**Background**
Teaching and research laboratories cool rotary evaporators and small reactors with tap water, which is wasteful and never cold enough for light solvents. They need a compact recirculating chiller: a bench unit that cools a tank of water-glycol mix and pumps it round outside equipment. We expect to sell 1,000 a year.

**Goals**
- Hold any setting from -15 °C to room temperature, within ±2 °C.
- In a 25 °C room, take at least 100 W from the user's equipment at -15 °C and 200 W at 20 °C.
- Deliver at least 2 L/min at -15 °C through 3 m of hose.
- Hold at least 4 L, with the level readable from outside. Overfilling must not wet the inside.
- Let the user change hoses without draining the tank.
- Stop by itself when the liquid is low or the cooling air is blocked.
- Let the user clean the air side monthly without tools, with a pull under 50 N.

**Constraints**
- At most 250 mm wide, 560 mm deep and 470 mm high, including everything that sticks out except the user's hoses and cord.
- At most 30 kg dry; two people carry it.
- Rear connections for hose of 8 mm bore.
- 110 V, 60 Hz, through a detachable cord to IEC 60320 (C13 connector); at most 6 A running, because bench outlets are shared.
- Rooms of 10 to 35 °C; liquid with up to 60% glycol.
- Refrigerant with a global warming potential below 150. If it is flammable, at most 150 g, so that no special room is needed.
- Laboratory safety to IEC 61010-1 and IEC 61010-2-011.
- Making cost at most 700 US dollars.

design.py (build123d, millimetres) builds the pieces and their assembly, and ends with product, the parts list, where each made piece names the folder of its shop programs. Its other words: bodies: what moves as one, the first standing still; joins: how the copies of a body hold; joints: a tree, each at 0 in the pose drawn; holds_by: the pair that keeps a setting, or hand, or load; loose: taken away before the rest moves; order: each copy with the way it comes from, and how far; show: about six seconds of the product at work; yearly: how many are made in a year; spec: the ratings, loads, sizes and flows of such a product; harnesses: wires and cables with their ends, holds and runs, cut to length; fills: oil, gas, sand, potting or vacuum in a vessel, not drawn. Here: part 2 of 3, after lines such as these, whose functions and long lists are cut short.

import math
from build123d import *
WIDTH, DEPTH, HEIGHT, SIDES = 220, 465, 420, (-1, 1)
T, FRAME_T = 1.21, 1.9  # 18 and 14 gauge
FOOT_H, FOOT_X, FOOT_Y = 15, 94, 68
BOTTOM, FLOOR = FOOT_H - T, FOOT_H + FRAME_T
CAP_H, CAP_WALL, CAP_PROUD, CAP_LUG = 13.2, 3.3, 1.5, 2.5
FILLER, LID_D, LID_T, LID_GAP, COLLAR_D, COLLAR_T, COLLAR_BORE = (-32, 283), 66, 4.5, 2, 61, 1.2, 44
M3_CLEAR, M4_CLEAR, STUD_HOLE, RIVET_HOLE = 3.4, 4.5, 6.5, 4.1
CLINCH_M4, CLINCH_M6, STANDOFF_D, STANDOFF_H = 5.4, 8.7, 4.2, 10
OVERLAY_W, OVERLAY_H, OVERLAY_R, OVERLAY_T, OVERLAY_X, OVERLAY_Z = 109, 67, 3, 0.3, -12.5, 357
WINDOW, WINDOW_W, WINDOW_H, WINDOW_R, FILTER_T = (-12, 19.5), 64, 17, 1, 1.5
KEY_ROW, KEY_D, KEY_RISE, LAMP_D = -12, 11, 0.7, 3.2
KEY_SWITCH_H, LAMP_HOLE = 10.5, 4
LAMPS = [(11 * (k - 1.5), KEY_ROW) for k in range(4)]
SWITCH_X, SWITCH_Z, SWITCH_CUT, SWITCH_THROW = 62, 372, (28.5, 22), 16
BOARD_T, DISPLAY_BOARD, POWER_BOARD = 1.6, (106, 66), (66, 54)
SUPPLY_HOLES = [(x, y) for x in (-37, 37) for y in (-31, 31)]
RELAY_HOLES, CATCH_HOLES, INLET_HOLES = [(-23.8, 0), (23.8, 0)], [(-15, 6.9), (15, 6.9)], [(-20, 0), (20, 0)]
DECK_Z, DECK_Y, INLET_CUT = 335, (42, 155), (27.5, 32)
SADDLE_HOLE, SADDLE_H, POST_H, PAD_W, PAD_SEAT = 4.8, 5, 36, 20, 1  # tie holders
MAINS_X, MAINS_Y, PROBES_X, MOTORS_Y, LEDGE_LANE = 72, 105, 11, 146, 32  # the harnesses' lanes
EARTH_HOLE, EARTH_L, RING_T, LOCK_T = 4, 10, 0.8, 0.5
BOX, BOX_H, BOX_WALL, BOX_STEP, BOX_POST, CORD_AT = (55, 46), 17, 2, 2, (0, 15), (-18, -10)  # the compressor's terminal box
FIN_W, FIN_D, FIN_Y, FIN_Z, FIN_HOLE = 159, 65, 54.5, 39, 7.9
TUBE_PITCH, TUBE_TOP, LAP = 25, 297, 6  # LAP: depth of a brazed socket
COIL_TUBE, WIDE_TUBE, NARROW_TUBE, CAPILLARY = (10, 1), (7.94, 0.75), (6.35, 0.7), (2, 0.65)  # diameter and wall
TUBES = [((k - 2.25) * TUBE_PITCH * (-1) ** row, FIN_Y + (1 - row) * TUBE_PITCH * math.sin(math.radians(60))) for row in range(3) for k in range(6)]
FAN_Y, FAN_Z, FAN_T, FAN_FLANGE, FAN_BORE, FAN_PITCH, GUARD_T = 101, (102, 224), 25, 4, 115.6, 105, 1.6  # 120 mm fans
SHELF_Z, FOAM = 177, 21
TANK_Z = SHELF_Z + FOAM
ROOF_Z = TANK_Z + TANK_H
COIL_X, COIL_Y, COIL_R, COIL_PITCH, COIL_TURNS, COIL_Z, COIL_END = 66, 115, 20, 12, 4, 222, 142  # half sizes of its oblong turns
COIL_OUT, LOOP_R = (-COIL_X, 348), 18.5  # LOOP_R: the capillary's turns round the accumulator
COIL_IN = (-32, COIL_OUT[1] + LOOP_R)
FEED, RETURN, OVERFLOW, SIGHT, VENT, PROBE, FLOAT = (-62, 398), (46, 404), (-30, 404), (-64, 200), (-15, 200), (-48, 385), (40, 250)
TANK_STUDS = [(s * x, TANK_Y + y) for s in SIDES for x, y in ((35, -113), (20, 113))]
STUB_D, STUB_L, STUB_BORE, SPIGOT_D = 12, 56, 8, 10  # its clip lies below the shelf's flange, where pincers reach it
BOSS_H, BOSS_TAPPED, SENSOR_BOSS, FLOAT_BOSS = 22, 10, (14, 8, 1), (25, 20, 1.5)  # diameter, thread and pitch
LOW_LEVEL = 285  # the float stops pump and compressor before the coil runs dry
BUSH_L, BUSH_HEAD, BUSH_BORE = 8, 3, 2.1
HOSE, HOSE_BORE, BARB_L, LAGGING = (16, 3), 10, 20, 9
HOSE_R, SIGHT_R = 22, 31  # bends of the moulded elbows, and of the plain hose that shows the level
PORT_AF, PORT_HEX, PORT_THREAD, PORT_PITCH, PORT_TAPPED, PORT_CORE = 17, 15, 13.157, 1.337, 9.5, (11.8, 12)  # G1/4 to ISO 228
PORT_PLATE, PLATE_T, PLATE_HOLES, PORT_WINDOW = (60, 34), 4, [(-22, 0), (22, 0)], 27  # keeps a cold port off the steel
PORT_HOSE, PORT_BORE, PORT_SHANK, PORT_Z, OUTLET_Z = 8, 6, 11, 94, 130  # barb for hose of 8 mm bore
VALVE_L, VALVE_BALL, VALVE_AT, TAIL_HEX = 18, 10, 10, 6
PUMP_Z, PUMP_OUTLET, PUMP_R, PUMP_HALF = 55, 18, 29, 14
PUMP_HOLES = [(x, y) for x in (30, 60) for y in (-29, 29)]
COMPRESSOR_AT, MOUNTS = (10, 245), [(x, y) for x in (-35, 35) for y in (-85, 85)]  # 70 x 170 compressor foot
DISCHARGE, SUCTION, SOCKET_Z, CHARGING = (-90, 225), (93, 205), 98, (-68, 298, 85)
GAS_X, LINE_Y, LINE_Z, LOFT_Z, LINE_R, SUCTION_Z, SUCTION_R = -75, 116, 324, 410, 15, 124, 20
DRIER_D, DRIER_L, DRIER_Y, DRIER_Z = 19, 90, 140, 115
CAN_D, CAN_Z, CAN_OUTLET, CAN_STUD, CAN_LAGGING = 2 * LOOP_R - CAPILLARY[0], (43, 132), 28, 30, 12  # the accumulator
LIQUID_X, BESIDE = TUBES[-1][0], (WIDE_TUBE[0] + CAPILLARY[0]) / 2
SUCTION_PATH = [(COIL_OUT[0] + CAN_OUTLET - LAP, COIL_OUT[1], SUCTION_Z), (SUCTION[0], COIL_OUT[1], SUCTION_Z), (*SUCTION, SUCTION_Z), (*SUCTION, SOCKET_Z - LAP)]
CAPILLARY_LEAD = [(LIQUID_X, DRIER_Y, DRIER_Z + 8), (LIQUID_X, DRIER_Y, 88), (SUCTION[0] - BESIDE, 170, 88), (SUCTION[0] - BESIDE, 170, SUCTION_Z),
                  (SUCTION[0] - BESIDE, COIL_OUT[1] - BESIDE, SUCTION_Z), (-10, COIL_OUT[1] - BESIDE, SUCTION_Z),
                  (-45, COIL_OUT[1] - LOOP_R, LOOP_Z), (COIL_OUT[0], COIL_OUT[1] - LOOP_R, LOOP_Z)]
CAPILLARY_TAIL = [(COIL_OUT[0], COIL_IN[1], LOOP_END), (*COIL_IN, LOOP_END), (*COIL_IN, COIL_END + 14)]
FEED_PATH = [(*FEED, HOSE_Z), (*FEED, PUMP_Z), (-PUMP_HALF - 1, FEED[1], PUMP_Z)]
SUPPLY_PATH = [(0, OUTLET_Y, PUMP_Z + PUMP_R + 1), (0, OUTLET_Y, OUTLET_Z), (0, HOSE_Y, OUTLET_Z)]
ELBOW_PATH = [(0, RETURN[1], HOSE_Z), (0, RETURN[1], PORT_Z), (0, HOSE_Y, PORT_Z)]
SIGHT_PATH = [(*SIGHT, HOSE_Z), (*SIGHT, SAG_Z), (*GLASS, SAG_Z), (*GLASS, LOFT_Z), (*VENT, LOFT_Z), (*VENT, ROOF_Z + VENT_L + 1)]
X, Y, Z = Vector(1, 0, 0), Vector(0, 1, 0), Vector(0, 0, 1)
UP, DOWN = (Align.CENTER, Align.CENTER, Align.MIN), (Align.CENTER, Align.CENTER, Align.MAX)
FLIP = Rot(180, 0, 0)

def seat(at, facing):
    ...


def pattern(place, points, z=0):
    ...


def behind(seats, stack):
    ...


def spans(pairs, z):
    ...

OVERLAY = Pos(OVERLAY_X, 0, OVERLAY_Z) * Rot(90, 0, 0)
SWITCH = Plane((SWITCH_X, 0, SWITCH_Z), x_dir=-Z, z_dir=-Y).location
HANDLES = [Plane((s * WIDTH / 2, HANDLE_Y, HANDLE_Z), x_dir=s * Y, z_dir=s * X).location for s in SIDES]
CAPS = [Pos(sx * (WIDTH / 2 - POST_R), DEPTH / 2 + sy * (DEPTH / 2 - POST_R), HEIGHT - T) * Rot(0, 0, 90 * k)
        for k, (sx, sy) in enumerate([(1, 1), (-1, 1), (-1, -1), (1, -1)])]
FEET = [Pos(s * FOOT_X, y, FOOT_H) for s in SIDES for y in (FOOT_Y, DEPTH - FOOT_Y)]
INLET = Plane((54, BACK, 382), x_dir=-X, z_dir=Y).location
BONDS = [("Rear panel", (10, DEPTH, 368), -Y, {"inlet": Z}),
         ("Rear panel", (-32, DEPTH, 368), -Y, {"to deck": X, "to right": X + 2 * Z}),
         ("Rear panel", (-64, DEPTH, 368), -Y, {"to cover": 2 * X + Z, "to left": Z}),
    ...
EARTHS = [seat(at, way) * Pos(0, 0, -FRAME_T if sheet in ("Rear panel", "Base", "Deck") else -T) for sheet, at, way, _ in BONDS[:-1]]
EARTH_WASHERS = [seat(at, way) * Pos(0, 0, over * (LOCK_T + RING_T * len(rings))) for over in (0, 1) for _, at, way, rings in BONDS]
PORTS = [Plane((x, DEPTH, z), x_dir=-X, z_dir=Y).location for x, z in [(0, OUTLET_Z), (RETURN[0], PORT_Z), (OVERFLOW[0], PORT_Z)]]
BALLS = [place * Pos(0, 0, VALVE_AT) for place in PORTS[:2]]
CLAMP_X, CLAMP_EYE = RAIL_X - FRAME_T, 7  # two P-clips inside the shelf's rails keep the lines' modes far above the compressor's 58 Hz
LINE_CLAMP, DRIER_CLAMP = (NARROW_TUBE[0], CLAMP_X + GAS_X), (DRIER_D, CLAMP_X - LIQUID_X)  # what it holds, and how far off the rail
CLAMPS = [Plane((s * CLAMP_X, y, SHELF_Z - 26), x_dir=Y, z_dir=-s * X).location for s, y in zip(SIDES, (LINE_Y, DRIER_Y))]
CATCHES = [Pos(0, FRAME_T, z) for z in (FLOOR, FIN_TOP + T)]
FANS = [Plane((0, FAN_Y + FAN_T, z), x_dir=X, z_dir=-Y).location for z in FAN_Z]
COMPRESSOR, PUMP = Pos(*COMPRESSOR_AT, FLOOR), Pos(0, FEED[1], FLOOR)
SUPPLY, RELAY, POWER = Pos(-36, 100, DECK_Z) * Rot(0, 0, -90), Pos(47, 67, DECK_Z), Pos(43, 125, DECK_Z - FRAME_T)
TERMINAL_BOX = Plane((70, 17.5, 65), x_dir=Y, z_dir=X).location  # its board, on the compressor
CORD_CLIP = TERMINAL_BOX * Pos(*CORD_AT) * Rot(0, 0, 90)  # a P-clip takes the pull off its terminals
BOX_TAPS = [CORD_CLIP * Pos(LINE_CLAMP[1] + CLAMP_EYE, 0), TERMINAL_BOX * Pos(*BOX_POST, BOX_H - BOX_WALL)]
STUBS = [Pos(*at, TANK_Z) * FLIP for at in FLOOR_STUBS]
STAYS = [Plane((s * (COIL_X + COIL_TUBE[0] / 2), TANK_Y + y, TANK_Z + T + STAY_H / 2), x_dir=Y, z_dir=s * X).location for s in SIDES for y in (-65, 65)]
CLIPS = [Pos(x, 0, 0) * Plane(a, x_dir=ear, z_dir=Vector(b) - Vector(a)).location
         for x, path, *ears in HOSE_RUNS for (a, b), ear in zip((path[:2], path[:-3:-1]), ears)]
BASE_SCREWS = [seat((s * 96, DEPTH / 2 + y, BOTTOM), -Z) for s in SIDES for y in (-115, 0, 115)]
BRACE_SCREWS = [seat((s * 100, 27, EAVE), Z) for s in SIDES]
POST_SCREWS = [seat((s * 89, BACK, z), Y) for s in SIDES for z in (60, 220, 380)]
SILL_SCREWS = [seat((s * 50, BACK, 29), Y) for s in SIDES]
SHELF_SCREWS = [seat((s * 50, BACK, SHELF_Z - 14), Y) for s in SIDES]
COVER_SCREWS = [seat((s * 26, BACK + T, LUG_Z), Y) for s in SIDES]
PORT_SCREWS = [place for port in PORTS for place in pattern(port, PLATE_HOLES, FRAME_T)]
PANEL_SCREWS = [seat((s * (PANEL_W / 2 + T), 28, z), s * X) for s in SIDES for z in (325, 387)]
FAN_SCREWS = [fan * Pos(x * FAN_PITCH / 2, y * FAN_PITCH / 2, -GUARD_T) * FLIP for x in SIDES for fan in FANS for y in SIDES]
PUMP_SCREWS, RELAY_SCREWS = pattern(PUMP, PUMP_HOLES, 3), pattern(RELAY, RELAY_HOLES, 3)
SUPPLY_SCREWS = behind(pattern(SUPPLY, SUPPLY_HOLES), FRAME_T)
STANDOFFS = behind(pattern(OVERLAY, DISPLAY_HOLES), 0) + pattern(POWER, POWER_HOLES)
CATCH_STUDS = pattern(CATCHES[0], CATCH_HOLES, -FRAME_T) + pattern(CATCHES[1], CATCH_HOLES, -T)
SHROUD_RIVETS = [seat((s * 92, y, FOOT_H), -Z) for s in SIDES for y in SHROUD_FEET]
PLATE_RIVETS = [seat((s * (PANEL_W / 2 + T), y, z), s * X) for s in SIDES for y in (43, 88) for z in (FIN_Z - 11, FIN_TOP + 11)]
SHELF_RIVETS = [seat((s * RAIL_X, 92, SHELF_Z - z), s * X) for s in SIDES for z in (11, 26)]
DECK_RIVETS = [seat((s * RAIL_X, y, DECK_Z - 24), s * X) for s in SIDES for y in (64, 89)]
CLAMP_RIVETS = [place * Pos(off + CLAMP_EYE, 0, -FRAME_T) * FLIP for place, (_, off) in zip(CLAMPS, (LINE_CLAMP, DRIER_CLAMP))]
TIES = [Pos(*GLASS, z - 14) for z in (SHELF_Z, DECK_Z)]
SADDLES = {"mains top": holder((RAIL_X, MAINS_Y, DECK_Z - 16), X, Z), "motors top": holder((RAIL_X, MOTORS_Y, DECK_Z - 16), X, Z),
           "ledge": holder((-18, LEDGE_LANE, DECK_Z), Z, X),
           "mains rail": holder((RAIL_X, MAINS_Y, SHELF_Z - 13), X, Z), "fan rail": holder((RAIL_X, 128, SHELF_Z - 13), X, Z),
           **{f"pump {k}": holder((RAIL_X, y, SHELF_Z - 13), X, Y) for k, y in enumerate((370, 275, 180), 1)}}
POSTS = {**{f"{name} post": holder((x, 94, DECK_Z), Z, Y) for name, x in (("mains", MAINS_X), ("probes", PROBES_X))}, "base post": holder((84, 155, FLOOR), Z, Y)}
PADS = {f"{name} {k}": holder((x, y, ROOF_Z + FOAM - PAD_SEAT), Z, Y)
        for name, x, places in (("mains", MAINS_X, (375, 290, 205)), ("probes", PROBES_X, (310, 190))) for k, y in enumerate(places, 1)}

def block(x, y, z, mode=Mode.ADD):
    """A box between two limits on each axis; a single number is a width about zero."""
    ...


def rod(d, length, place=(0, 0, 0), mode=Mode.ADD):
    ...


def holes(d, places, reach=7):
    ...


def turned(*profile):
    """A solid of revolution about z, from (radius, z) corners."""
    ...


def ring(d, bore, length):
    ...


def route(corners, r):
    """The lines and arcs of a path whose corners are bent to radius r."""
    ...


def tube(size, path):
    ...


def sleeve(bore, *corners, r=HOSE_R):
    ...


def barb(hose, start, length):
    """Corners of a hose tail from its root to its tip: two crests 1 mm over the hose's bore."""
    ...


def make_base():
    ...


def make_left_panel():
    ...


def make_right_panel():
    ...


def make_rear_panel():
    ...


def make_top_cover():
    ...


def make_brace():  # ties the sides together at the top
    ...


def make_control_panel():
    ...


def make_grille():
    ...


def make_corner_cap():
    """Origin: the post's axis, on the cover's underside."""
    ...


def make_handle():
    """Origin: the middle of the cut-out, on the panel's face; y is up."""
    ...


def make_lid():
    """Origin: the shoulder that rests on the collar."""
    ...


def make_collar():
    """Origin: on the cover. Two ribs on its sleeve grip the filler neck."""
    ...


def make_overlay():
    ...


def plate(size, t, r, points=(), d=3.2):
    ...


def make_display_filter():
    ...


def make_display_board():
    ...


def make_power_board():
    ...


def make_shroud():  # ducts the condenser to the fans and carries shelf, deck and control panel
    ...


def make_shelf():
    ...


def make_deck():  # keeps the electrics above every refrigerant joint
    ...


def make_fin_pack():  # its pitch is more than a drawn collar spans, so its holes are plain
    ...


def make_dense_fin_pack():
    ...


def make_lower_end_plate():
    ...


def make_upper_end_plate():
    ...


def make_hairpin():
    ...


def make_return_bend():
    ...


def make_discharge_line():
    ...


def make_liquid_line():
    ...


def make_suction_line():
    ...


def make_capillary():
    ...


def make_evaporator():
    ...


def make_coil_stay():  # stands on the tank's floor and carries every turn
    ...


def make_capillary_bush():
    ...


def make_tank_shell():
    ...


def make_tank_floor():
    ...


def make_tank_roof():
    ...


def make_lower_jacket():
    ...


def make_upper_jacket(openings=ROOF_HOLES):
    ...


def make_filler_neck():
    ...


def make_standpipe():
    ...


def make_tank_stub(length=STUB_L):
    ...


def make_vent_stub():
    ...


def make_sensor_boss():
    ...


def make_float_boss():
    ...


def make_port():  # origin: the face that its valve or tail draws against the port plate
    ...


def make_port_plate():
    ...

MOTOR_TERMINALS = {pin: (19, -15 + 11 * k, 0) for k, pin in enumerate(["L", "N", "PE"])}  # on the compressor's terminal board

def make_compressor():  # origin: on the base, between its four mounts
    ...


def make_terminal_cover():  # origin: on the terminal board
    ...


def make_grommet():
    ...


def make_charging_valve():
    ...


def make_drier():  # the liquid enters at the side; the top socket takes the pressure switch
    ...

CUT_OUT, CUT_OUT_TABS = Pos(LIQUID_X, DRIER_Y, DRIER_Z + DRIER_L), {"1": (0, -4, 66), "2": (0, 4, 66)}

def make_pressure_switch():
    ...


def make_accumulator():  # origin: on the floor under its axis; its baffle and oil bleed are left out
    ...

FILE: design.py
def lagged(foam):
    """Insulation that is parted where the capillary passes through it."""
    with BuildPart() as piece:
        add(foam)
        for a, b in (CAPILLARY_LEAD[5:7], CAPILLARY_TAIL[:2], (CAPILLARY_LEAD[3], Vector(CAPILLARY_LEAD[3]) + 45 * Y)):
            way = Vector(b) - Vector(a)
            rod(3, way.length, seat(a, way), Mode.SUBTRACT)
    return piece.part


def make_accumulator_wrap():
    r, (low, high), top = CAN_D / 2, CAN_Z, COIL_END - BUSH_HEAD
    return lagged(Pos(*COIL_OUT) * turned((6, low - 10), (r + CAN_LAGGING, low - 10), (r + CAN_LAGGING, top), (6, top), (6, high), (r, high - 2),
                                          (r, low + 3), (6, low)) - seat((*COIL_OUT, SUCTION_Z), X) * Cylinder(COIL_TUBE[0] / 2, 40, align=UP))


def make_suction_sleeve():
    start = (COIL_OUT[0] + CAN_D / 2 + CAN_LAGGING, COIL_OUT[1], SUCTION_Z)
    return lagged(sleeve(WIDE_TUBE[0], start, *SUCTION_PATH[1:], r=SUCTION_R))


PUMP_AXIS = seat((0, 0, PUMP_Z - FLOOR), X)
PUMP_MOUTHS = [(PUMP_AXIS * FLIP, PUMP_HALF), (Pos(0, -PUMP_OUTLET, PUMP_Z - FLOOR), PUMP_R)]


def make_pump():  # origin: on the base under the head; the inlet faces -x, and the outlet up, which vents it
    with BuildPart() as pump:
        add(PUMP_AXIS * turned((0, -PUMP_HALF), (PUMP_R - 3, -PUMP_HALF), (PUMP_R, 3 - PUMP_HALF), (PUMP_R, PUMP_HALF), (24, PUMP_HALF),
                               (24, 77), (21, 80), (0, 80)))
        block((22, 68), 69, (0, 3))
        block((22, 68), 24, (0, PUMP_Z - FLOOR))
        holes(M4_CLEAR, PUMP_HOLES)
        for place, root in PUMP_MOUTHS:
            add(place * turned((0, 0), (7, 0), (7, root), *barb(HOSE_BORE, root, BARB_L), (0, root + BARB_L)))
            rod(STUB_BORE, root + BARB_L, place, Mode.SUBTRACT)
        holes(46, [PUMP_AXIS], 6)  # volute
    return pump.part


def make_pump_wrap():
    r, end = PUMP_R + LAGGING, -PUMP_HALF - LAGGING
    with BuildPart() as wrap:
        add(PUMP_AXIS * turned((0, end), (r, end), (r, 22), (0, 22)))
        rod(HOSE[0] + 2 * LAGGING, r + 1, PUMP_MOUTHS[1][0])
        add(PUMP_AXIS * turned((0, -PUMP_HALF), (PUMP_R, -PUMP_HALF), (PUMP_R, PUMP_HALF), (24, PUMP_HALF), (24, 22), (0, 22)), mode=Mode.SUBTRACT)
        for place, _ in PUMP_MOUTHS:
            rod(HOSE[0], r + 1, place, Mode.SUBTRACT)
    return wrap.part


def hose_tail(body):
    """G1/4 male to 8 mm hose; origin: the shoulder."""
    r = PORT_THREAD / 2
    with BuildPart() as tail:
        add(hexagon(PORT_AF, body))
        add(turned((0, -PORT_SHANK), (r - 0.8, -PORT_SHANK), (r, 0.8 - PORT_SHANK), (r, body), *barb(PORT_HOSE, body, BARB_L), (0, body + BARB_L)))
        Hole(PORT_BORE / 2)
    return tail.part


def make_valve_body():  # y is up
    with BuildPart() as valve:
        add(hose_tail(VALVE_L))
        rod(9, 13, seat((0, 0, VALVE_AT), Y))
        rod(4.1, 13, seat((0, 0, VALVE_AT), Y), Mode.SUBTRACT)
        with Locations((0, 0, VALVE_AT)):
            Sphere(VALVE_BALL / 2 + 0.05, mode=Mode.SUBTRACT)
    return valve.part


def make_valve_wrap():  # one layer of tape, which clears the lever and the panel's window
    with BuildPart() as wrap:
        rod(25.6, VALVE_L)
        add(hexagon(PORT_AF, VALVE_L), mode=Mode.SUBTRACT)
        rod(9, 13, seat((0, 0, VALVE_AT), Y), Mode.SUBTRACT)
    return wrap.part


def make_valve_handle():  # origin: the ball's centre; drawn open
    with BuildPart() as handle:
        Sphere(VALVE_BALL / 2)
        rod(4, 14, seat((0, 0, 0), Y))
        holes(PORT_BORE, [(0, 0, 0)])
        rod(11, 8, seat((0, 13.3, 0), Y))
        block(4, (15, 21.3), (0, 22))
    return handle.part


def make_level_switch():  # origin: its shoulder; the float passes through the boss, and is drawn fast on its stem
    z, r = LOW_LEVEL - ROOF_Z - BOSS_H, FLOAT_BOSS[1] / 2
    with BuildPart() as switch:
        add(turned((0, z - 15), (3, z - 15), (3, z - 8), (8.5, z - 8), (8.5, z + 8), (3, z + 8), (3, -7.5), (r, -7.5), (r, 1), (4, 1), (4, 14), (0, 14)))
        add(hexagon(24, 7))
    return switch.part


def clamp_band(_, off):
    """A P-clip to DIN 3016; origin: under what it holds, which runs along y. Its two legs are drawn as one."""
    with BuildPart() as band:
        with BuildSketch(Plane.XZ):
            Rectangle(off + CLAMP_EYE + 5, T, align=Align.MIN)
            with Locations((0, off)):
                Circle(off)
                Circle(off - T / 2, mode=Mode.SUBTRACT)
        extrude(amount=4.5, both=True)
        holes(4.3, [(off + CLAMP_EYE, 0)])
    return band.part


def clamp_liner(d, off):
    return seat((0, -5.5, off), Y) * ring(2 * off - T, d - 0.4, 11)


def make_fan_frame():
    with BuildPart() as frame:
        corners = [(x * FAN_PITCH / 2, y * FAN_PITCH / 2) for x in SIDES for y in SIDES]
        with Locations((0, 0, 0), (0, 0, FAN_T - FAN_FLANGE)):
            add(plate((120, 120), FAN_FLANGE, 6, corners, 4.3))
        rod(119.6, FAN_T)
        rod(FAN_BORE, FAN_T, mode=Mode.SUBTRACT)
        rod(42, 3.4)
        with PolarLocations(39, 4):
            Box(40, 4.4, 3.4, align=UP)
    return frame.part


def make_fan_rotor():
    with BuildPart() as rotor:
        with Locations((0, 0, 14)), PolarLocations(35, 7):
            Box(39, 28, 1.2, rotation=(38, 0, 0))
        rod(42, 20.7, (0, 0, 3.8))
    return rotor.part


def make_fan_guard():
    with BuildPart() as guard:
        with BuildSketch():
            for r in range(58, 0, -8):
                Circle(r + GUARD_T / 2)
                Circle(r - GUARD_T / 2, mode=Mode.SUBTRACT)
            for angle in (45, -45):
                Rectangle(math.hypot(FAN_PITCH, FAN_PITCH), GUARD_T, rotation=angle)
            with GridLocations(FAN_PITCH, FAN_PITCH, 2, 2):
                Circle(M4_CLEAR / 2 + GUARD_T)
                Circle(M4_CLEAR / 2, mode=Mode.SUBTRACT)
        extrude(amount=-GUARD_T)
    return guard.part


SUPPLY_TERMINALS = {pin: (41, -33 + 9.5 * k, 17) for k, pin in enumerate(["L", "N", "PE", "V-", "V+"])}
RELAY_TERMINALS = {pin: (24 * x, 12.7 * y, 14) for pin, x, y in [("1", 1, -1), ("2", 1, 1), ("3", -1, 1), ("4", -1, -1)]}  # load; control plus and minus
SWITCH_TABS = {pole + side: (x, y, -26) for side, x in (("in", 0), ("out", 10)) for pole, y in (("L", -5.5), ("N", 5.5))}
INLET_TABS = {"L": (-7, 3, -32), "N": (7, 3, -32), "PE": (0, 7, -32)}  # IEC 60320 C14: seen from outside, L is on the left


def make_power_supply():
    with BuildPart() as supply:
        block((-49.5, 32.5), 82, (0, 30))
        block(99, 82, (0, 7))
        block((32.5, 47.5), (-39, 11), (0, 17))
        for at in SUPPLY_TERMINALS.values():
            rod(6.5, 2.5, at)
        block((32.5, 49.5), (-39, 11), (28, 29.5))  # terminal cover
        with Locations((-8.5, 0, 30)), GridLocations(12, 12, 6, 6):
            Cylinder(2.5, 2, mode=Mode.SUBTRACT)
        holes(3, SUPPLY_HOLES, 2)
    return supply.part


def make_relay():
    with BuildPart() as relay:
        add(plate((60, 45), 14, 2, RELAY_HOLES, M4_CLEAR))
        block(36, 45, (14, 23))
        for s in SIDES:
            block((s * 18.5, s * 30), 10.5, (3, 23), Mode.SUBTRACT)
        for at in RELAY_TERMINALS.values():
            rod(8, 3, at)
    return relay.part


def make_switch_housing():
    length, width = SWITCH_CUT
    with BuildPart() as housing:
        add(plate((31, 25), 2.2, 1))
        chamfer(housing.edges().group_by(Axis.Z)[-1], 0.5)
        block(length - 0.3, width - 0.3, (-17, 0))
        with BuildSketch(Plane.XZ):  # snap wedges
            Polygon((length / 2 - 0.2, -11), (length / 2 + 0.55, -3.4), (length / 2 - 0.2, -0.8), align=None)
            mirror(about=Plane.YZ)
        extrude(amount=5, both=True)
        block(length - 2.3, width - 1.7, (-5.6, 3), Mode.SUBTRACT)
        with Locations(*SWITCH_TABS.values()):
            Box(0.8, 6.3, 9, align=UP)
    return housing.part


def make_switch_rocker():  # origin: its pivot
    with BuildPart() as rocker:
        with BuildSketch(Plane.XZ):
            Polygon((-12.6, -2), (12.6, -2), (12, 3.6), (0, 2), (-12, 3.6), align=None)
        extrude(amount=SWITCH_CUT[1] / 2 - 0.9, both=True)
    return rocker.part


def make_inlet():
    with BuildPart() as inlet:
        add(plate((31, 36), 3, 2))
        add(plate((50, 12), 3, 5, INLET_HOLES, M3_CLEAR))
        add(Pos(0, 0, -24) * plate([size - 0.4 for size in INLET_CUT], 24, 2.3))
        with BuildSketch(Plane.XY.offset(3)):
            Polygon((-12.3, -3.3), (12.3, -3.3), (12.3, 8.3), (7.3, 13.3), (-7.3, 13.3), (-12.3, 8.3), align=None)
        extrude(amount=-16.5, mode=Mode.SUBTRACT)
        with Locations(*pattern(Pos(), INLET_HOLES, 3)):
            CounterSinkHole(M3_CLEAR / 2, 3.36, counter_sink_angle=90)
        block(23, (-14, -7), (3, 3.5))  # fuse drawer
        for x, y, z in INLET_TABS.values():
            block((x - 1, x + 1), (y - 2, y + 2), (-14, 1.5))
            block((x - 0.4, x + 0.4), (y - 3.15, y + 3.15), (z, -24))
    return inlet.part


def make_led_digits():
    with BuildPart() as digits:
        block(48, 16, (4, 5))
        with BuildSketch(Plane.XY.offset(5)), GridLocations(12.7, 0, 4, 1):
            with GridLocations(0, 6.4, 1, 3):
                SlotOverall(5.4, 1.4)
            with GridLocations(6.4, 6.4, 2, 2):
                SlotOverall(5.4, 1.4, rotation=90)
        extrude(amount=3)
    return digits.part


def make_readout():
    with BuildPart() as readout:
        block(50.3, 19, (0, 8))
        add(make_led_digits(), mode=Mode.SUBTRACT)
    return readout.part


def make_light_pipe():  # brings an LED's light to the film, and shuts the window in it
    r, face = LAMP_HOLE / 2 + 0.1, LAMP_D / 2
    return turned((0, 2 - STANDOFF_H), (face, 2 - STANDOFF_H), (face, -3), (r, -2), (r, 0), (face, 0), (face, OVERLAY_T), (0, OVERLAY_T))


def make_sensor():
    with BuildPart() as sensor:
        add(turned((0, -130), (1.5, -130), (1.5, -8), (SENSOR_BOSS[1] / 2, -8), (SENSOR_BOSS[1] / 2, 1), (3, 1), (3, 22), (0, 22)))
        add(hexagon(12, 6))
    return sensor.part


def make_catch():
    with BuildPart() as catch:
        block(40, (0.8, 13), (0, 3))
        block(20, (0.8, 13), (0, 13))
        block(16, (0, 0.8), (2, 11))  # poles
        with BuildSketch(), Locations(*CATCH_HOLES):
            SlotOverall(6, 3.5, rotation=90)
        extrude(amount=3, mode=Mode.SUBTRACT)
    return catch.part


def tie_bridge(top):
    """The wires lie along y on it, and their tie passes under it."""
    block(8, 10, (top - SADDLE_H, top))
    block(8, 5, (top - 3.6, top - 1.4), Mode.SUBTRACT)


def make_tie_saddle(height=SADDLE_H):  # origin: on the sheet
    r, behind = SADDLE_HOLE / 2, -FRAME_T - 0.2
    with BuildPart() as saddle:
        add(turned((0, 0), (r - 0.2, 0), (r - 0.2, behind), (r + 0.5, behind), (r - 1.1, behind - 3), (0, behind - 3)))
        block(1.6, 8, (behind - 3, 0), Mode.SUBTRACT)  # the barb's halves spring together
        rod(7.5, 1.4)
        if height > SADDLE_H:
            rod(5, height - SADDLE_H)
        tie_bridge(height)
    return saddle.part


def make_tie_post():
    return make_tie_saddle(POST_H)


def make_tie_pad():
    with BuildPart() as pad:
        add(plate((PAD_W, PAD_W), 1.4, 2))
        tie_bridge(SADDLE_H)
    return pad.part


def make_tie():  # a closed loop without its head
    r = HOSE[0] / 2
    with BuildPart() as tie:
        with BuildSketch():
            for strap, mode in ((1, Mode.ADD), (0, Mode.SUBTRACT)):
                Circle(r + strap, mode=mode)
                Rectangle(r + FRAME_T + strap, 2 * (r + strap), align=(Align.MIN, Align.CENTER), mode=mode)
        extrude(amount=1.8, both=True)
    return tie.part


def make_hose_clip():
    with BuildPart() as clip:
        add(Pos(0, 0, 2) * ring(HOSE[0] + 0.2, HOSE[0] - 1, 6))
        block((HOSE[0] / 2, HOSE[0] / 2 + 3), 3.5, (2, 8))  # the pinched ear
    return clip.part


def make_foot():
    with BuildPart() as foot:
        add(turned((0, -FOOT_H), (10.5, -FOOT_H), (12.5, 0), (11.5, 0), (11.5, -2), (0, -2)))
        fillet(foot.edges().group_by(Axis.Z)[0], 1.5)
    return foot.part


# Fasteners
def hexagon(af, height, bore=0):
    with BuildPart() as nut:
        with BuildSketch():
            RegularPolygon(af / 2, 6, major_radius=False)
            if bore:
                Circle(bore / 2, mode=Mode.SUBTRACT)
        extrude(amount=height)
    return nut.part


def stud(d, length, head=0, thick=0):
    with BuildPart() as piece:
        rod(d, length)
        if head:
            rod(head, thick)
    return piece.part


def pan_screw(d, length):
    head, height = {3: (5.6, 2.4), 4: (8, 3.1)}[d]
    with BuildPart() as screw:
        add(stud(d, -length, head, height))
        fillet(screw.edges().group_by(Axis.Z)[-1], height / 2)
        with Locations(Pos(0, 0, height), Pos(0, 0, height) * Rot(0, 0, 90)):
            Box(d, d / 4, height, mode=Mode.SUBTRACT)
    return screw.part


def make_inlet_screw():
    with BuildPart() as screw:
        add(turned((0, -10), (1.5, -10), (1.5, -1.86), (3.36, 0), (0, 0)))
        add(hexagon(2, -1.1), mode=Mode.SUBTRACT)
    return screw.part


def clinch_nut(d, shank, body, height):
    return turned((d / 2, -0.9), (shank / 2, -0.9), (shank / 2, 0), (body / 2, 0), (body / 2, height), (d / 2, height))


def blind_rivet(grip):
    return turned((0, -grip - 4), (2.1, -grip - 4), (2.9, -grip - 1.6), (2.9, -grip), (2, -grip), (2, 0), (4.2, 0), (4.2, 0.6), (1.2, 1.5), (0, 1.5))


if __name__ == "__main__":
    m3x4, m3x6, m4x8, m4x30 = pan_screw(3, 4), pan_screw(3, 6), pan_screw(4, 8), stud(4, -30, 7, 4) - Pos(0, 0, 2) * hexagon(3, 2)
    clinch4, clinch6 = clinch_nut(4, CLINCH_M4, 7.9, 2), clinch_nut(6, CLINCH_M6, 11, 4)
    nut3, nut4, nut5 = hexagon(5.5, 2.4, 3) + ring(4.8, 3, 4), hexagon(7, 4.6, 4) + ring(10, 4, 0.8), hexagon(8, 5, 5) + ring(11.8, 5, 1)
    short_rivet, long_rivet, bolt = blind_rivet(2 * T), blind_rivet(T + FRAME_T), hexagon(10, 4) + stud(6, -30)
    cap, handle, hairpin, return_bend = make_corner_cap(), make_handle(), make_hairpin(), make_return_bend()
    spacer, under, plate_y = ring(12, 7, FOAM), SHELF_Z - FRAME_T, DEPTH - PLATE_T
    stub, port, clip, elbow = make_tank_stub(), make_port(), make_hose_clip(), tube(HOSE, route(ELBOW_PATH, HOSE_R))
    assembly = Compound(children=[
        Pos() * make_base(),  # Base-1
        Pos() * make_left_panel(),  # Left panel-1
        Pos() * make_right_panel(),  # Right panel-1
        Pos() * make_rear_panel(),  # Rear panel-1
        Pos() * make_top_cover(),  # Top cover-1
        Pos() * make_brace(),  # Brace-1
        Pos() * make_control_panel(),  # Control panel-1
        Pos() * make_grille(),  # Grille-1
        Pos() * make_shroud(),  # Shroud-1
        Pos() * make_shelf(),  # Shelf-1
        Pos() * make_deck(),  # Deck-1
        *[place * cap for place in CAPS],  # Corner cap
        *[place * handle for place in HANDLES],  # Handle
        Pos(*FILLER, HEIGHT) * make_collar(),  # Collar-1
        Pos(*FILLER, HEIGHT + COLLAR_T) * make_lid(),  # Lid-1
        *[place * make_foot() for place in FEET],  # Foot
        *[place * stud(6, 18, 23, -2) for place in FEET],  # Foot stud
        *[place * make_catch() for place in CATCHES],  # Catch
        OVERLAY * make_overlay(),  # Overlay-1
        OVERLAY * Pos(*WINDOW, -FILTER_T) * make_display_filter(),  # Display filter-1
        *[place * make_light_pipe() for place in pattern(OVERLAY, LAMPS)],  # Light pipe
        OVERLAY * Pos(0, 0, -STANDOFF_H - BOARD_T) * make_display_board(),  # Display board-1
        OVERLAY * Pos(*WINDOW, -STANDOFF_H) * make_readout(),  # Readout-1
        OVERLAY * Pos(*WINDOW, -STANDOFF_H) * make_led_digits(),  # LED digits-1
        POWER * Pos(0, 0, STANDOFF_H) * make_power_board(),  # Power board-1
        SUPPLY * make_power_supply(),  # Power supply-1
        RELAY * make_relay(),  # Relay-1
        SWITCH * make_switch_housing(),  # Switch housing-1
        SWITCH * Pos(0, 0, 1.1) * Rot(0, SWITCH_THROW / 2, 0) * make_switch_rocker(),  # Switch rocker-1
        INLET * make_inlet(),  # Mains inlet-1
        *[place * stud(4, EARTH_L) for place in EARTHS],  # Earth stud
        seat(*BONDS[-1][1:3]) * stud(4, EARTH_L),  # Cover earth stud-1
        *[place * ring(8, 4.3, LOCK_T) for place in EARTH_WASHERS],  # Earth washer
        *[place * Pos(0, 0, LOCK_T) * hexagon(7, 3.2, 4) for place in EARTH_WASHERS[len(BONDS):]],  # Earth nut
        *[place * make_tie_saddle() for place in SADDLES.values()],  # Tie saddle
        *[place * make_tie_post() for place in POSTS.values()],  # Tie post
        *[place * make_tie_pad() for place in PADS.values()],  # Tie pad
        Pos(0, 0, FIN_Z) * make_fin_pack(),  # Fin pack-1
        Pos(0, 0, FIN_Z) * make_dense_fin_pack(),  # Dense fin pack-1
        Pos() * make_lower_end_plate(),  # Lower end plate-1
        Pos() * make_upper_end_plate(),  # Upper end plate-1
        *[place * hairpin for place in spans(zip(TUBES[::2], TUBES[1::2]), 0)],  # Hairpin
        *[place * return_bend for place in spans(zip(TUBES[1::2], TUBES[2::2]), TUBE_TOP)],  # Return bend
        *[place * make_fan_frame() for place in FANS],  # Fan frame
        *[place * make_fan_rotor() for place in FANS],  # Fan rotor
        *[place * make_fan_guard() for place in FANS],  # Fan guard
        *[place * ring(8, 4.3, FAN_T - 2 * FAN_FLANGE) for place in behind(FAN_SCREWS, GUARD_T + FAN_FLANGE)],  # Fan spacer
        COMPRESSOR * make_compressor(),  # Compressor-1
        COMPRESSOR * TERMINAL_BOX * make_terminal_cover(),  # Terminal cover-1
        *[COMPRESSOR * place * Pos(0, 0, grip) * m4x8 for place, grip in zip(BOX_TAPS, (T, BOX_WALL))],  # Box screw
        *[place * make_grommet() for place in pattern(COMPRESSOR, MOUNTS)],  # Mount grommet
        *[place * ring(12, 6.4, 20) for place in pattern(COMPRESSOR, MOUNTS)],  # Mount sleeve
        *[place * ring(25, 6.4, 1.5) for place in pattern(COMPRESSOR, MOUNTS, 20)],  # Mount washer
        *[place * bolt for place in pattern(COMPRESSOR, MOUNTS, 21.5)],  # Mount bolt
        seat(CHARGING, -X) * make_charging_valve(),  # Charging valve-1
        Pos() * make_discharge_line(),  # Discharge line-1
        Pos() * make_liquid_line(),  # Liquid line-1
        Pos(LIQUID_X, DRIER_Y, DRIER_Z) * make_drier(),  # Drier-1
        CUT_OUT * make_pressure_switch(),  # Pressure switch-1
        *[place * clamp_band(*LINE_CLAMP) for place in (CLAMPS[0], COMPRESSOR * CORD_CLIP)],  # Line clip band
        *[place * clamp_liner(*LINE_CLAMP) for place in (CLAMPS[0], COMPRESSOR * CORD_CLIP)],  # Line clip liner
        CLAMPS[1] * clamp_band(*DRIER_CLAMP),  # Drier clip band-1
        CLAMPS[1] * clamp_liner(*DRIER_CLAMP),  # Drier clip liner-1
        Pos() * make_capillary(),  # Capillary-1
        Pos(*COIL_IN, COIL_END) * FLIP * make_capillary_bush(),  # Capillary bush-1
        Pos() * make_evaporator(),  # Evaporator-1
        *[place * make_coil_stay() for place in STAYS],  # Coil stay
        Pos(*COIL_OUT) * make_accumulator(),  # Accumulator-1
        Pos(*COIL_OUT, FLOOR) * spacer,  # Accumulator spacer-1

        Pos(*COIL_OUT, FOOT_H) * FLIP * nut5,  # Accumulator nut-1
        Pos() * make_accumulator_wrap(),  # Accumulator wrap-1
        Pos() * make_suction_line(),  # Suction line-1
        Pos() * make_suction_sleeve(),  # Suction sleeve-1
        *[Pos(*at) * sleeve(COIL_TUBE[0], under * Z, (COIL_END - BUSH_HEAD) * Z) for at in (COIL_IN, COIL_OUT)],  # Coil sleeve
        Pos(0, 0, TANK_Z) * make_tank_floor(),  # Tank floor-1
        Pos(0, 0, TANK_Z + T) * make_tank_shell(),  # Tank shell-1
        Pos(0, 0, ROOF_Z - T) * make_tank_roof(),  # Tank roof-1
        Pos(0, 0, TANK_Z) * make_lower_jacket(),  # Lower jacket-1
        Pos(0, 0, ROOF_Z) * make_upper_jacket(),  # Upper jacket-1
        Pos(*FILLER, ROOF_Z) * make_filler_neck(),  # Filler neck-1
        Pos(*OVERFLOW, TANK_Z + T) * make_standpipe(),  # Standpipe-1
        Pos(*PROBE, ROOF_Z) * make_sensor_boss(),  # Sensor boss-1
        Pos(*PROBE, ROOF_Z + BOSS_H) * make_sensor(),  # Sensor-1
        Pos(*FLOAT, ROOF_Z) * make_float_boss(),  # Float boss-1
        Pos(*FLOAT, ROOF_Z + BOSS_H) * make_level_switch(),  # Level switch-1
        Pos(*VENT, ROOF_Z) * make_vent_stub(),  # Vent stub-1
        *[place * stub for place in STUBS],  # Tank stub
        *[Pos(*at, TANK_Z) * FLIP * stud(5, 30, 6.5, 1) for at in TANK_STUDS],  # Tank stud
        *[Pos(*at, SHELF_Z) * spacer for at in TANK_STUDS],  # Tank spacer
        *[Pos(*at, SHELF_Z - FRAME_T) * FLIP * nut5 for at in TANK_STUDS],  # Tank nut
        PUMP * make_pump(),  # Pump-1
        PUMP * make_pump_wrap(),  # Pump wrap-1
        *[place * make_port_plate() for place in behind(PORTS, 0)],  # Port plate
        *[place * port for place in behind(PORTS, PLATE_T)],  # Port
        *[place * make_valve_body() for place in PORTS[:2]],  # Valve body
        *[place * make_valve_handle() for place in BALLS],  # Valve handle
        *[place * make_valve_wrap() for place in PORTS[:2]],  # Valve wrap
        PORTS[2] * hose_tail(TAIL_HEX),  # Overflow tail-1
        *[place * pan_screw(4, 12) for place in PORT_SCREWS],  # Port screw
        *[place * nut4 for place in behind(PORT_SCREWS, FRAME_T + PLATE_T)],  # Port nut
        Pos() * tube(HOSE, route(FEED_PATH, HOSE_R)),  # Feed hose-1
        Pos() * tube(HOSE, route(SUPPLY_PATH, HOSE_R)),  # Supply hose-1
        Pos(RETURN[0], 0, 0) * elbow,  # Return hose-1
        Pos(OVERFLOW[0], 0, 0) * elbow,  # Overflow hose-1
        Pos() * tube(HOSE, route(SIGHT_PATH, SIGHT_R)),  # Sight tube-1
        Pos() * sleeve(HOSE[0], (*FEED, under), FEED_PATH[1], (-PUMP_HALF - LAGGING, FEED[1], PUMP_Z)),  # Feed sleeve-1
        Pos() * sleeve(HOSE[0], Vector(SUPPLY_PATH[0]) + LAGGING * Z, SUPPLY_PATH[1], (0, plate_y, OUTLET_Z)),  # Supply sleeve-1
        Pos() * sleeve(HOSE[0], (*RETURN, under), (*RETURN, PORT_Z), (RETURN[0], plate_y, PORT_Z)),  # Return sleeve-1
        *[Pos(*at) * sleeve(STUB_D, under * Z, (TANK_Z - STUB_L) * Z) for at in (OVERFLOW, SIGHT)],  # Stub sleeve
        *[place * clip for place in CLIPS],  # Hose clip
        *[place * make_tie() for place in TIES],  # Tie
        *[place * FLIP * stud(5, 10, 6.5, 1) for place in CAPS],  # Cap stud
        *[place * nut5 for place in behind(CAPS, CAP_LUG)],  # Cap nut
        *[place * stud(3, 10) for place in CATCH_STUDS],  # Catch stud
        *[place * nut3 for catch in CATCHES for place in pattern(catch, CATCH_HOLES, 3)],  # Catch nut
        *[place * ring(STANDOFF_D, 3, STANDOFF_H) for place in STANDOFFS],  # Standoff
        *[place * Pos(0, 0, STANDOFF_H + BOARD_T) * m3x6 for place in STANDOFFS],  # Board screw
        *[place * ring(7, 3.2, 0.5) for place in SUPPLY_SCREWS],  # Supply washer
        *[place * Pos(0, 0, 0.5) * m3x4 for place in SUPPLY_SCREWS],  # Supply screw
        *[place * make_inlet_screw() for place in pattern(INLET, INLET_HOLES, 3)],  # Inlet screw
        *[place * nut3 for place in behind(pattern(INLET, INLET_HOLES), FRAME_T)],  # Inlet nut
        *[place * m4x8 for place in BASE_SCREWS],  # Base screw
        *[place * m4x8 for place in BRACE_SCREWS],  # Brace screw
        *[place * m4x8 for place in SILL_SCREWS + SHELF_SCREWS + POST_SCREWS + COVER_SCREWS],  # Rear screw
        *[place * m4x8 for place in PANEL_SCREWS],  # Panel screw
        *[place * m4x8 for place in PUMP_SCREWS],  # Pump screw
        *[place * m4x8 for place in RELAY_SCREWS],  # Relay screw
        *[place * m4x30 for place in FAN_SCREWS],  # Fan screw
        *[place * Pos(0, 0, FRAME_T) * clinch6 for place in FEET],  # Foot nut
        *[place * clinch6 for place in behind(pattern(COMPRESSOR, MOUNTS), FRAME_T)],  # Mount nut
        *[place * clinch4 for place in behind(BASE_SCREWS, T + FRAME_T)],  # Base nut
        *[place * clinch4 for place in behind(BRACE_SCREWS, 2 * T)],  # Brace nut
        *[place * clinch4 for place in behind(SILL_SCREWS + SHELF_SCREWS, 2 * FRAME_T) + behind(POST_SCREWS + COVER_SCREWS, FRAME_T + T)],  # Rear nut
        *[place * clinch4 for place in behind(PANEL_SCREWS, 2 * T)],  # Panel nut
        *[place * clinch4 for place in behind(PUMP_SCREWS, 3 + FRAME_T)],  # Pump nut
        *[place * clinch4 for place in behind(RELAY_SCREWS, 3 + FRAME_T)],  # Relay nut
        *[place * clinch4 for place in behind(FAN_SCREWS, GUARD_T + FAN_T + T)],  # Fan nut
        *[place * short_rivet for place in PLATE_RIVETS],  # Plate rivet
        *[place * long_rivet for place in SHROUD_RIVETS],  # Shroud rivet
        *[place * long_rivet for place in SHELF_RIVETS],  # Shelf rivet
        *[place * long_rivet for place in DECK_RIVETS],  # Deck rivet
        *[place * long_rivet for place in CLAMP_RIVETS],  # Clip rivet
    ])


def n(name, first, last=None):
    """Copies 1 to `first` of a piece, or `first` to `last`."""
    return [f"{name}-{k}" for k in (range(first, last + 1) if last else range(1, first + 1))]


def made(material, finish, *names):
    return {name: {"folder": name.lower().replace(" ", "_"), "material": material, "finish": finish} for name in names}


def standard(size, *names):
    return {name: {"bought": size} for name in names}


def unit(what, material, finish, grams, **more):
    return {"bought": what, "material": material, "finish": finish, "grams": grams, **more}


def thread(male, d, pitch, start, end, at=(0, 0)):
    return {"male": male, "d": d, "pitch": pitch, "from": [*at, start], "to": [*at, end]}


def joined(how, host, copies):
    return [[copy, host, how] for copy in copies]


def put(copies, way=None, travel=30, **more):
    return {"put": [copies] if isinstance(copies, str) else copies, **({"from": way, "travel": travel} if way is not None else {}), **more}


def both_sides(name, count, inward=False):
    """Fasteners of which the first half lie on the left."""
    way = X if inward else -X
    return [put(n(name, count // 2), way, 10), put(n(name, count // 2 + 1, count), -way, 10)]


def earthed(way, *studs):
    """A lock washer and a nut over the rings on each of these earth studs."""
    return [put([f"Earth washer-{len(BONDS) + k}" for k in studs], way, 10), put([f"Earth nut-{k}" for k in studs], way, 10)]


def group(name, *steps):
    return {"group": name, "steps": list(steps)}


# Wiring
def end(on, by, at, out, **more):
    return {"on": on, "by": by, "at": at, "out": out, **more}


def terminals(on, by, place, points, pins, out, **more):
    """Like terminals on the named pins of a bought unit."""
    pins = {pin: (place * Pos(*points[pin])).position for pin in pins.split()}
    return end(on, by, sum(pins.values(), Vector()) / len(pins), out, pins=pins, **more)


def ties(bundle, *names):
    """A tie round a bundle of this diameter on each of these holders."""
    return {name: {"tie": f"{piece}-{k}", "at": (place * Pos(0, 0, height + bundle / 2)).position, "along": place.y_axis.direction}
            for piece, places, height in (("Tie saddle", SADDLES, SADDLE_H), ("Tie post", POSTS, POST_H), ("Tie pad", PADS, SADDLE_H))
            for k, (name, place) in enumerate(places.items(), 1) if name in names}


def covered(cover, *via):
    return {"via": via, "cover": cover}


def harness(name, after, ends, runs, **more):
    return {"name": name, "after": after, "ends": {name: ENDS[name] for name in ends}, "runs": runs, **more}


def bond(name, after, *via, **run):
    """An earth lead of one wire."""
    return harness(f"{name} earth", after, [via[0], via[-1]], [{"via": via, **run}], wires=[["PE", f"{via[0]}.1", f"{via[-1]}.1", EARTH]])


# The boards' sockets J1, J2 and so on: kind, pins, place. Only the fans' plugs fit each other's, and those may be swapped.
POWER_PLUGS = {"supply": ("VH", 2, (-16, -20)), "relay": ("XH", 3, (-3, -21)), "display": ("XH", 4, (13, -21)),
               "pump": ("XA", 2, (-15, 21)), "fan 1": ("XH", 2, (0, 21)), "fan 2": ("XH", 2, (15, 21))}
DISPLAY_PLUGS = {"power": ("XH", 4, (39, 26)), "sensor": ("PH", 2, (-46, 20)), "level": ("PH", 3, (47, 15))}
ENDS = {
    **{f"{name} plug": {"board": board, "ref": f"J{k}"}
       for board, plugs in (("Power board-1", POWER_PLUGS), ("Display board-1", DISPLAY_PLUGS)) for k, name in enumerate(plugs, 1)},
    **{name: end("Cover earth stud-1" if sheet == "Top cover" else f"Earth stud-{k}", "ring M4",
                 Vector(at) + way * (LOCK_T + RING_T * level), out.normalized(), row=way)
       for k, (sheet, at, way, rings) in enumerate(BONDS, 1) for level, (name, out) in enumerate(rings.items())},
    # Push-on receptacles are fully insulated; those on the switch's outputs are the 2.5 mm2 size, crimped on two wires
    "mains": terminals("Mains inlet-1", "spade 6.3", INLET, INLET_TABS, "L N", -Y),
    "earth tab": end("Mains inlet-1", "spade 6.3", (INLET * Pos(*INLET_TABS["PE"])).position, -Y),
    "switch in": terminals("Switch housing-1", "spade 6.3", SWITCH, SWITCH_TABS, "Lin Nin", Y, row=X),
    "switch out": terminals("Switch housing-1", "spade 6.3", SWITCH, SWITCH_TABS, "Lout Nout", Y, row=X, mm2=2.5),
    "supply in": terminals("Power supply-1", "fork M3.5", SUPPLY, SUPPLY_TERMINALS, "L N PE", -Y, row=Z),
    "supply out": terminals("Power supply-1", "fork M3.5", SUPPLY, SUPPLY_TERMINALS, "V- V+", -Y, row=Z),
    "relay in": terminals("Relay-1", "ring M4", RELAY, RELAY_TERMINALS, "1", X, row=Z),
    "relay out": terminals("Relay-1", "ring M4", RELAY, RELAY_TERMINALS, "2", X, row=Z),
    "relay plus": terminals("Relay-1", "ferrule", RELAY * Pos(-2, 0, 1), RELAY_TERMINALS, "3", -X),
    "relay minus": terminals("Relay-1", "ferrule", RELAY * Pos(-2, 0, 1), RELAY_TERMINALS, "4", -X),
    "cut-out": terminals("Pressure switch-1", "spade 6.3", CUT_OUT, CUT_OUT_TABS, "1 2", Z, row=X),
    "compressor": terminals("Compressor-1", "ring M4", COMPRESSOR * TERMINAL_BOX, MOTOR_TERMINALS, "L N PE", -Y, row=X),
    # Pump, fans and probes are ordered with their leads cut to length and their plugs on
    "pump": end("Pump-1", "lead", (80, FEED[1], PUMP_Z), X, row=Y),
    **{f"fan {k}": end(f"Fan frame-{k}", "lead", (60, FAN_Y + FAN_T - 2, z), X, row=Z) for k, z in enumerate(FAN_Z, 1)},
    "sensor": end("Sensor-1", "lead", (*PROBE, ROOF_Z + BOSS_H + 22), Z),
    "level": end("Level switch-1", "lead", (*FLOAT, ROOF_Z + BOSS_H + 14), Z),
}
ENDS["to controls"]["after"] = "Earth washer-7"  # these rings go on from above, once their panel is screwed on
ENDS["left"]["after"] = ENDS["right"]["after"] = "Earth washer-10"
LIVE, NEUTRAL, EARTH = "AWG18 600 V brown", "AWG18 600 V blue", "AWG16 600 V green-yellow"  # UL 1015, 105 C; each bears more than the 6.3 A fuse
COMPRESSOR_A, SUPPLY_A, PUMP_A, FAN_A = 3.9, 0.8, 1.25, 0.16
HARNESSES = [
    harness("Switched mains", "Earth washer-7", ["switch out", "supply in", "to supply", "relay in", "relay out", "cut-out", "compressor", "to compressor"],
            holds={**ties(6, "mains top", "ledge"), **ties(7, "mains rail", "base post"), "branch": {"at": (92, MAINS_Y, 275), "along": Z},
                   "clip": {"by": "Line clip liner-2", "at": (COMPRESSOR * CORD_CLIP * Pos(0, 0, LINE_CLAMP[1])).position, "along": Y, "after": "Box screw-1"}},
            runs=[covered("sleeve", "switch out", 97, (46, 46, 367), (16, 38, 356), "ledge"), ["to supply", 39, "ledge"],
                  ["ledge", 58, (-50, LEDGE_LANE, 346), "supply in"],
                  ["switch out", 60, (93, 47, 356), "relay in"], ["switch out", 112, (84, 62, 362), (93, 95, 355), "mains top"], ["relay out", 50, "mains top"],
                  # The bow between the base post and the clip takes up the compressor's shaking
                  covered("sleeve", "mains top", 45, "branch", 112, "mains rail", 145, (89, 108, 80), "base post", 100, (86, 198, 52), "clip", 27, "compressor"),
                  ["branch", 58, "cut-out"], ["to compressor", 43, "branch"]],
            wires=[["L_ON", "switch out.Lout", "supply in.L", LIVE, SUPPLY_A], ["N_ON", "switch out.Nout", "supply in.N", NEUTRAL, SUPPLY_A],
                   ["L_ON", "switch out.Lout", "relay in.1", LIVE, COMPRESSOR_A], ["N_ON", "switch out.Nout", "compressor.N", NEUTRAL, COMPRESSOR_A],
                   # The cut-out stops the compressor even if the relay sticks
                   ["L_COOL", "relay out.2", "cut-out.1", LIVE, COMPRESSOR_A], ["L_MOTOR", "cut-out.2", "compressor.L", LIVE, COMPRESSOR_A],
                   ["PE", "to supply.1", "supply in.PE", EARTH], ["PE", "to compressor.1", "compressor.PE", EARTH]]),
    harness("Mains", "Earth washer-7", ["mains", "to deck", "deck", "switch in"],
            holds={**ties(7, "mains 1", "mains 2", "mains 3"), **ties(6, "mains post"), "branch": {"at": (MAINS_X, 145, 378), "along": Y}},
            runs=[["mains", 60, "mains 1"], ["to deck", 137, (-4, 445, 366), (20, 412, 364), (58, 398, 366), "mains 1"], ["branch", 62, "deck"],
                  covered("sleeve", "mains 1", 86, "mains 2", 86, "mains 3", 62, "branch", 52, "mains post", 62, (70, 62, 380), "switch in")],
            wires=[["L", "mains.L", "switch in.Lin", LIVE, COMPRESSOR_A + SUPPLY_A], ["N", "mains.N", "switch in.Nin", NEUTRAL, COMPRESSOR_A + SUPPLY_A],
                   ["PE", "to deck.1", "deck.1", EARTH]]),
    harness("24 V", "Tie post-2", ["supply out", "supply plug"], [covered("twisted", "supply out", 112, (-20, 42, 358), (10, 56, 362), (25, 90, 369), "supply plug")],
            wires=[["+24V", "supply out.V+", "supply plug.1", "AWG20 red", 1.7], ["GND", "supply out.V-", "supply plug.2", "AWG20 black", 1.7]]),
    harness("Relay control", "Tie post-2", ["relay plug", "relay plus", "relay minus"],
            [["relay plug", 58, (30, 90, 362), (11, 80, 356), "relay plus"], ["relay plug", 80, (30, 84, 362), (11, 62, 355), "relay minus"]],
            wires=[["+24V", "relay plug.1", "relay plus.3", "AWG22 red", 0.012], ["COOL_SINK", "relay plug.2", "relay minus.4", "AWG22 white", 0.012]]),
    harness("Display", "Earth nut-7", ["display plug", "power plug"], [covered("grey sleeve", "display plug", 125, (50, 90, 385), (30, 50, 394), "power plug")],
            wires=[[net, f"display plug.{pin}", f"power plug.{pin}", f"AWG24 {colour}", amps] for pin, (net, colour, amps) in
                   enumerate([("+5V", "orange", 0.2), ("GND", "black", 0.2), ("PUMP", "violet", 0.005), ("COOL", "white", 0.005)], 1)]),
    harness("Pump and fans", "Tie pad-5", ["pump", "fan 1", "fan 2", "pump plug", "fan 1 plug", "fan 2 plug"],
            holds={**ties(4, "pump 1", "pump 2", "pump 3", "fan rail"), **ties(6, "motors top"),
                   "fork": {"at": (91, MOTORS_Y, 250), "along": Z}, "fan-out": {"at": (78, MOTORS_Y, 357), "along": Z - 2 * X}},
            runs=[covered("grey sleeve", "pump", 138, (96, 398, 75), (92, 396, 145), "pump 1", 96, "pump 2", 96, "pump 3", 108, (90, 150, 185), "fork"),
                  covered("grey sleeve", "fan 1", 80, "fan rail", 90, "fork"), covered("grey sleeve", "fan 2", 56, (84, 128, 226), "fork"),
                  covered("grey spiral", "fork", 70, "motors top", 44, "fan-out"),
                  ["fan-out", 28, "fan 2 plug"], ["fan-out", 44, "fan 1 plug"], ["fan-out", 60, "pump plug"]],
            wires=[[net, f"{name} plug.{pin}", f"{name}.{pin}", f"{size} {colour}", amps]
                   for name, size, amps, minus in (("pump", "AWG22", PUMP_A, "PUMP_SINK"), ("fan 1", "AWG24", FAN_A, "GND"), ("fan 2", "AWG24", FAN_A, "GND"))
                   for pin, net, colour in ((1, "+24V", "red"), (2, minus, "black"))]),
    harness("Probes", "Earth nut-7", ["sensor", "level", "sensor plug", "level plug"], holds={**ties(3, "probes 1"), **ties(5, "probes 2", "probes post")},
            runs=[["sensor", 118, (-35, 372, 397), (5, 335, 370), "probes 1", 121, "probes 2", 98, "probes post", 118, (-35, 60, 382), "sensor plug"],
                  ["level", 85, (32, 237, 389), "probes 2"], ["probes post", 88, (24, 55, 381), "level plug"]],
            cables=[{"kind": "2x0.14 cable", "d": 3, "from": name, "to": f"{name} plug", "cores": [[net, "1", "1", "white", 0.001], ["GND", "2", "2", "black", 0.001]]}
                    for name, net in (("sensor", "PROBE"), ("level", "LEVEL"))]),
    bond("Inlet", "Earth washer-1", "earth tab", 95, (42, 411, 389), (22, 440, 390), "inlet"),
    bond("Base", "Earth washer-5", "to base", 145, (76, 450, 120), (70, 446, 40), "base"),
    bond("Control panel", "Earth washer-8", "controls", 48, "to controls"),
    bond("Left panel", "Earth washer-7", "to left", 78, (-89, 439, 414), "left", cover="green sleeve"),  # the sides' leads arch over their flanges' cut edges
    bond("Right panel", "Earth washer-7", "to right", 150, (3, 452, 401), (89, 436, 414), "right", cover="green sleeve"),
    bond("Cover", "Earth washer-7", "to cover", 145, (-35, 448, 381), (-5, 430, 385), (3, 410, 400), "cover"),  # the cover lifts 90 mm on it, to reach its nut
]

HOSES = ["Supply hose-1", "Feed hose-1", "Return hose-1", "Overflow hose-1", "Sight tube-1"]
TAILS = ["Pump-1", "Port-1", "Tank stub-1", "Pump-1", "Tank stub-2", "Port-2", "Tank stub-3", "Port-3", "Tank stub-4", "Vent stub-1"]
CIRCUIT = ["Compressor-1", "Discharge line-1", *[copy for pair in zip(n("Hairpin", 8), n("Return bend", 8)) for copy in pair], "Hairpin-9",
           "Liquid line-1", "Drier-1", "Capillary-1", "Capillary bush-1", "Evaporator-1", "Accumulator-1", "Suction line-1", "Compressor-1", "Charging valve-1"]
GREY, FAN, FOOT = "#c9c9d1 paint", "axial fan 120 x 120 x 25, 24 V, 135 m3/h", "rubber foot with stud 25 x 15, M6 x 18, 27 kg"
READOUT = "red LED display, 4 digits of 14.2 mm, common cathode"
ROCKER = "snap-in mains rocker switch with sealed contacts to IEC 60079-15, 2-pole, 16 A 250 V, for a 28.5 x 22 opening"
VALVE, VALVES = "mini ball valve G1/4 male to 8 mm hose tail, stainless, PTFE seats, -30 C", ["supply valve", "return valve"]
OPEN, SHUT = dict.fromkeys(VALVES, 0), dict.fromkeys(VALVES, 90)
CLAMPED = {"Line": "Discharge line-1", "Drier": "Drier-1"}
LAGGED = {"Accumulator wrap-1": "Accumulator-1", "Suction sleeve-1": "Suction line-1", "Coil sleeve-1": "Evaporator-1", "Coil sleeve-2": "Evaporator-1",
          "Pump wrap-1": "Pump-1", "Stub sleeve-1": "Tank stub-3", "Stub sleeve-2": "Tank stub-4",
          "Valve wrap-1": "Valve body-1", "Valve wrap-2": "Valve body-2"}

product = {
    "name": "Compact recirculating chiller",
    "yearly": 1000,
    "pieces": {
        **made("steel DC01", GREY, "Left panel", "Right panel", "Rear panel", "Top cover", "Control panel", "Grille"),
        **made("galvanised steel DX51D", "zinc steel", "Base", "Shelf", "Deck", "Brace"),
        **made("steel DC01", "black paint", "Shroud", "Lower end plate", "Upper end plate"),
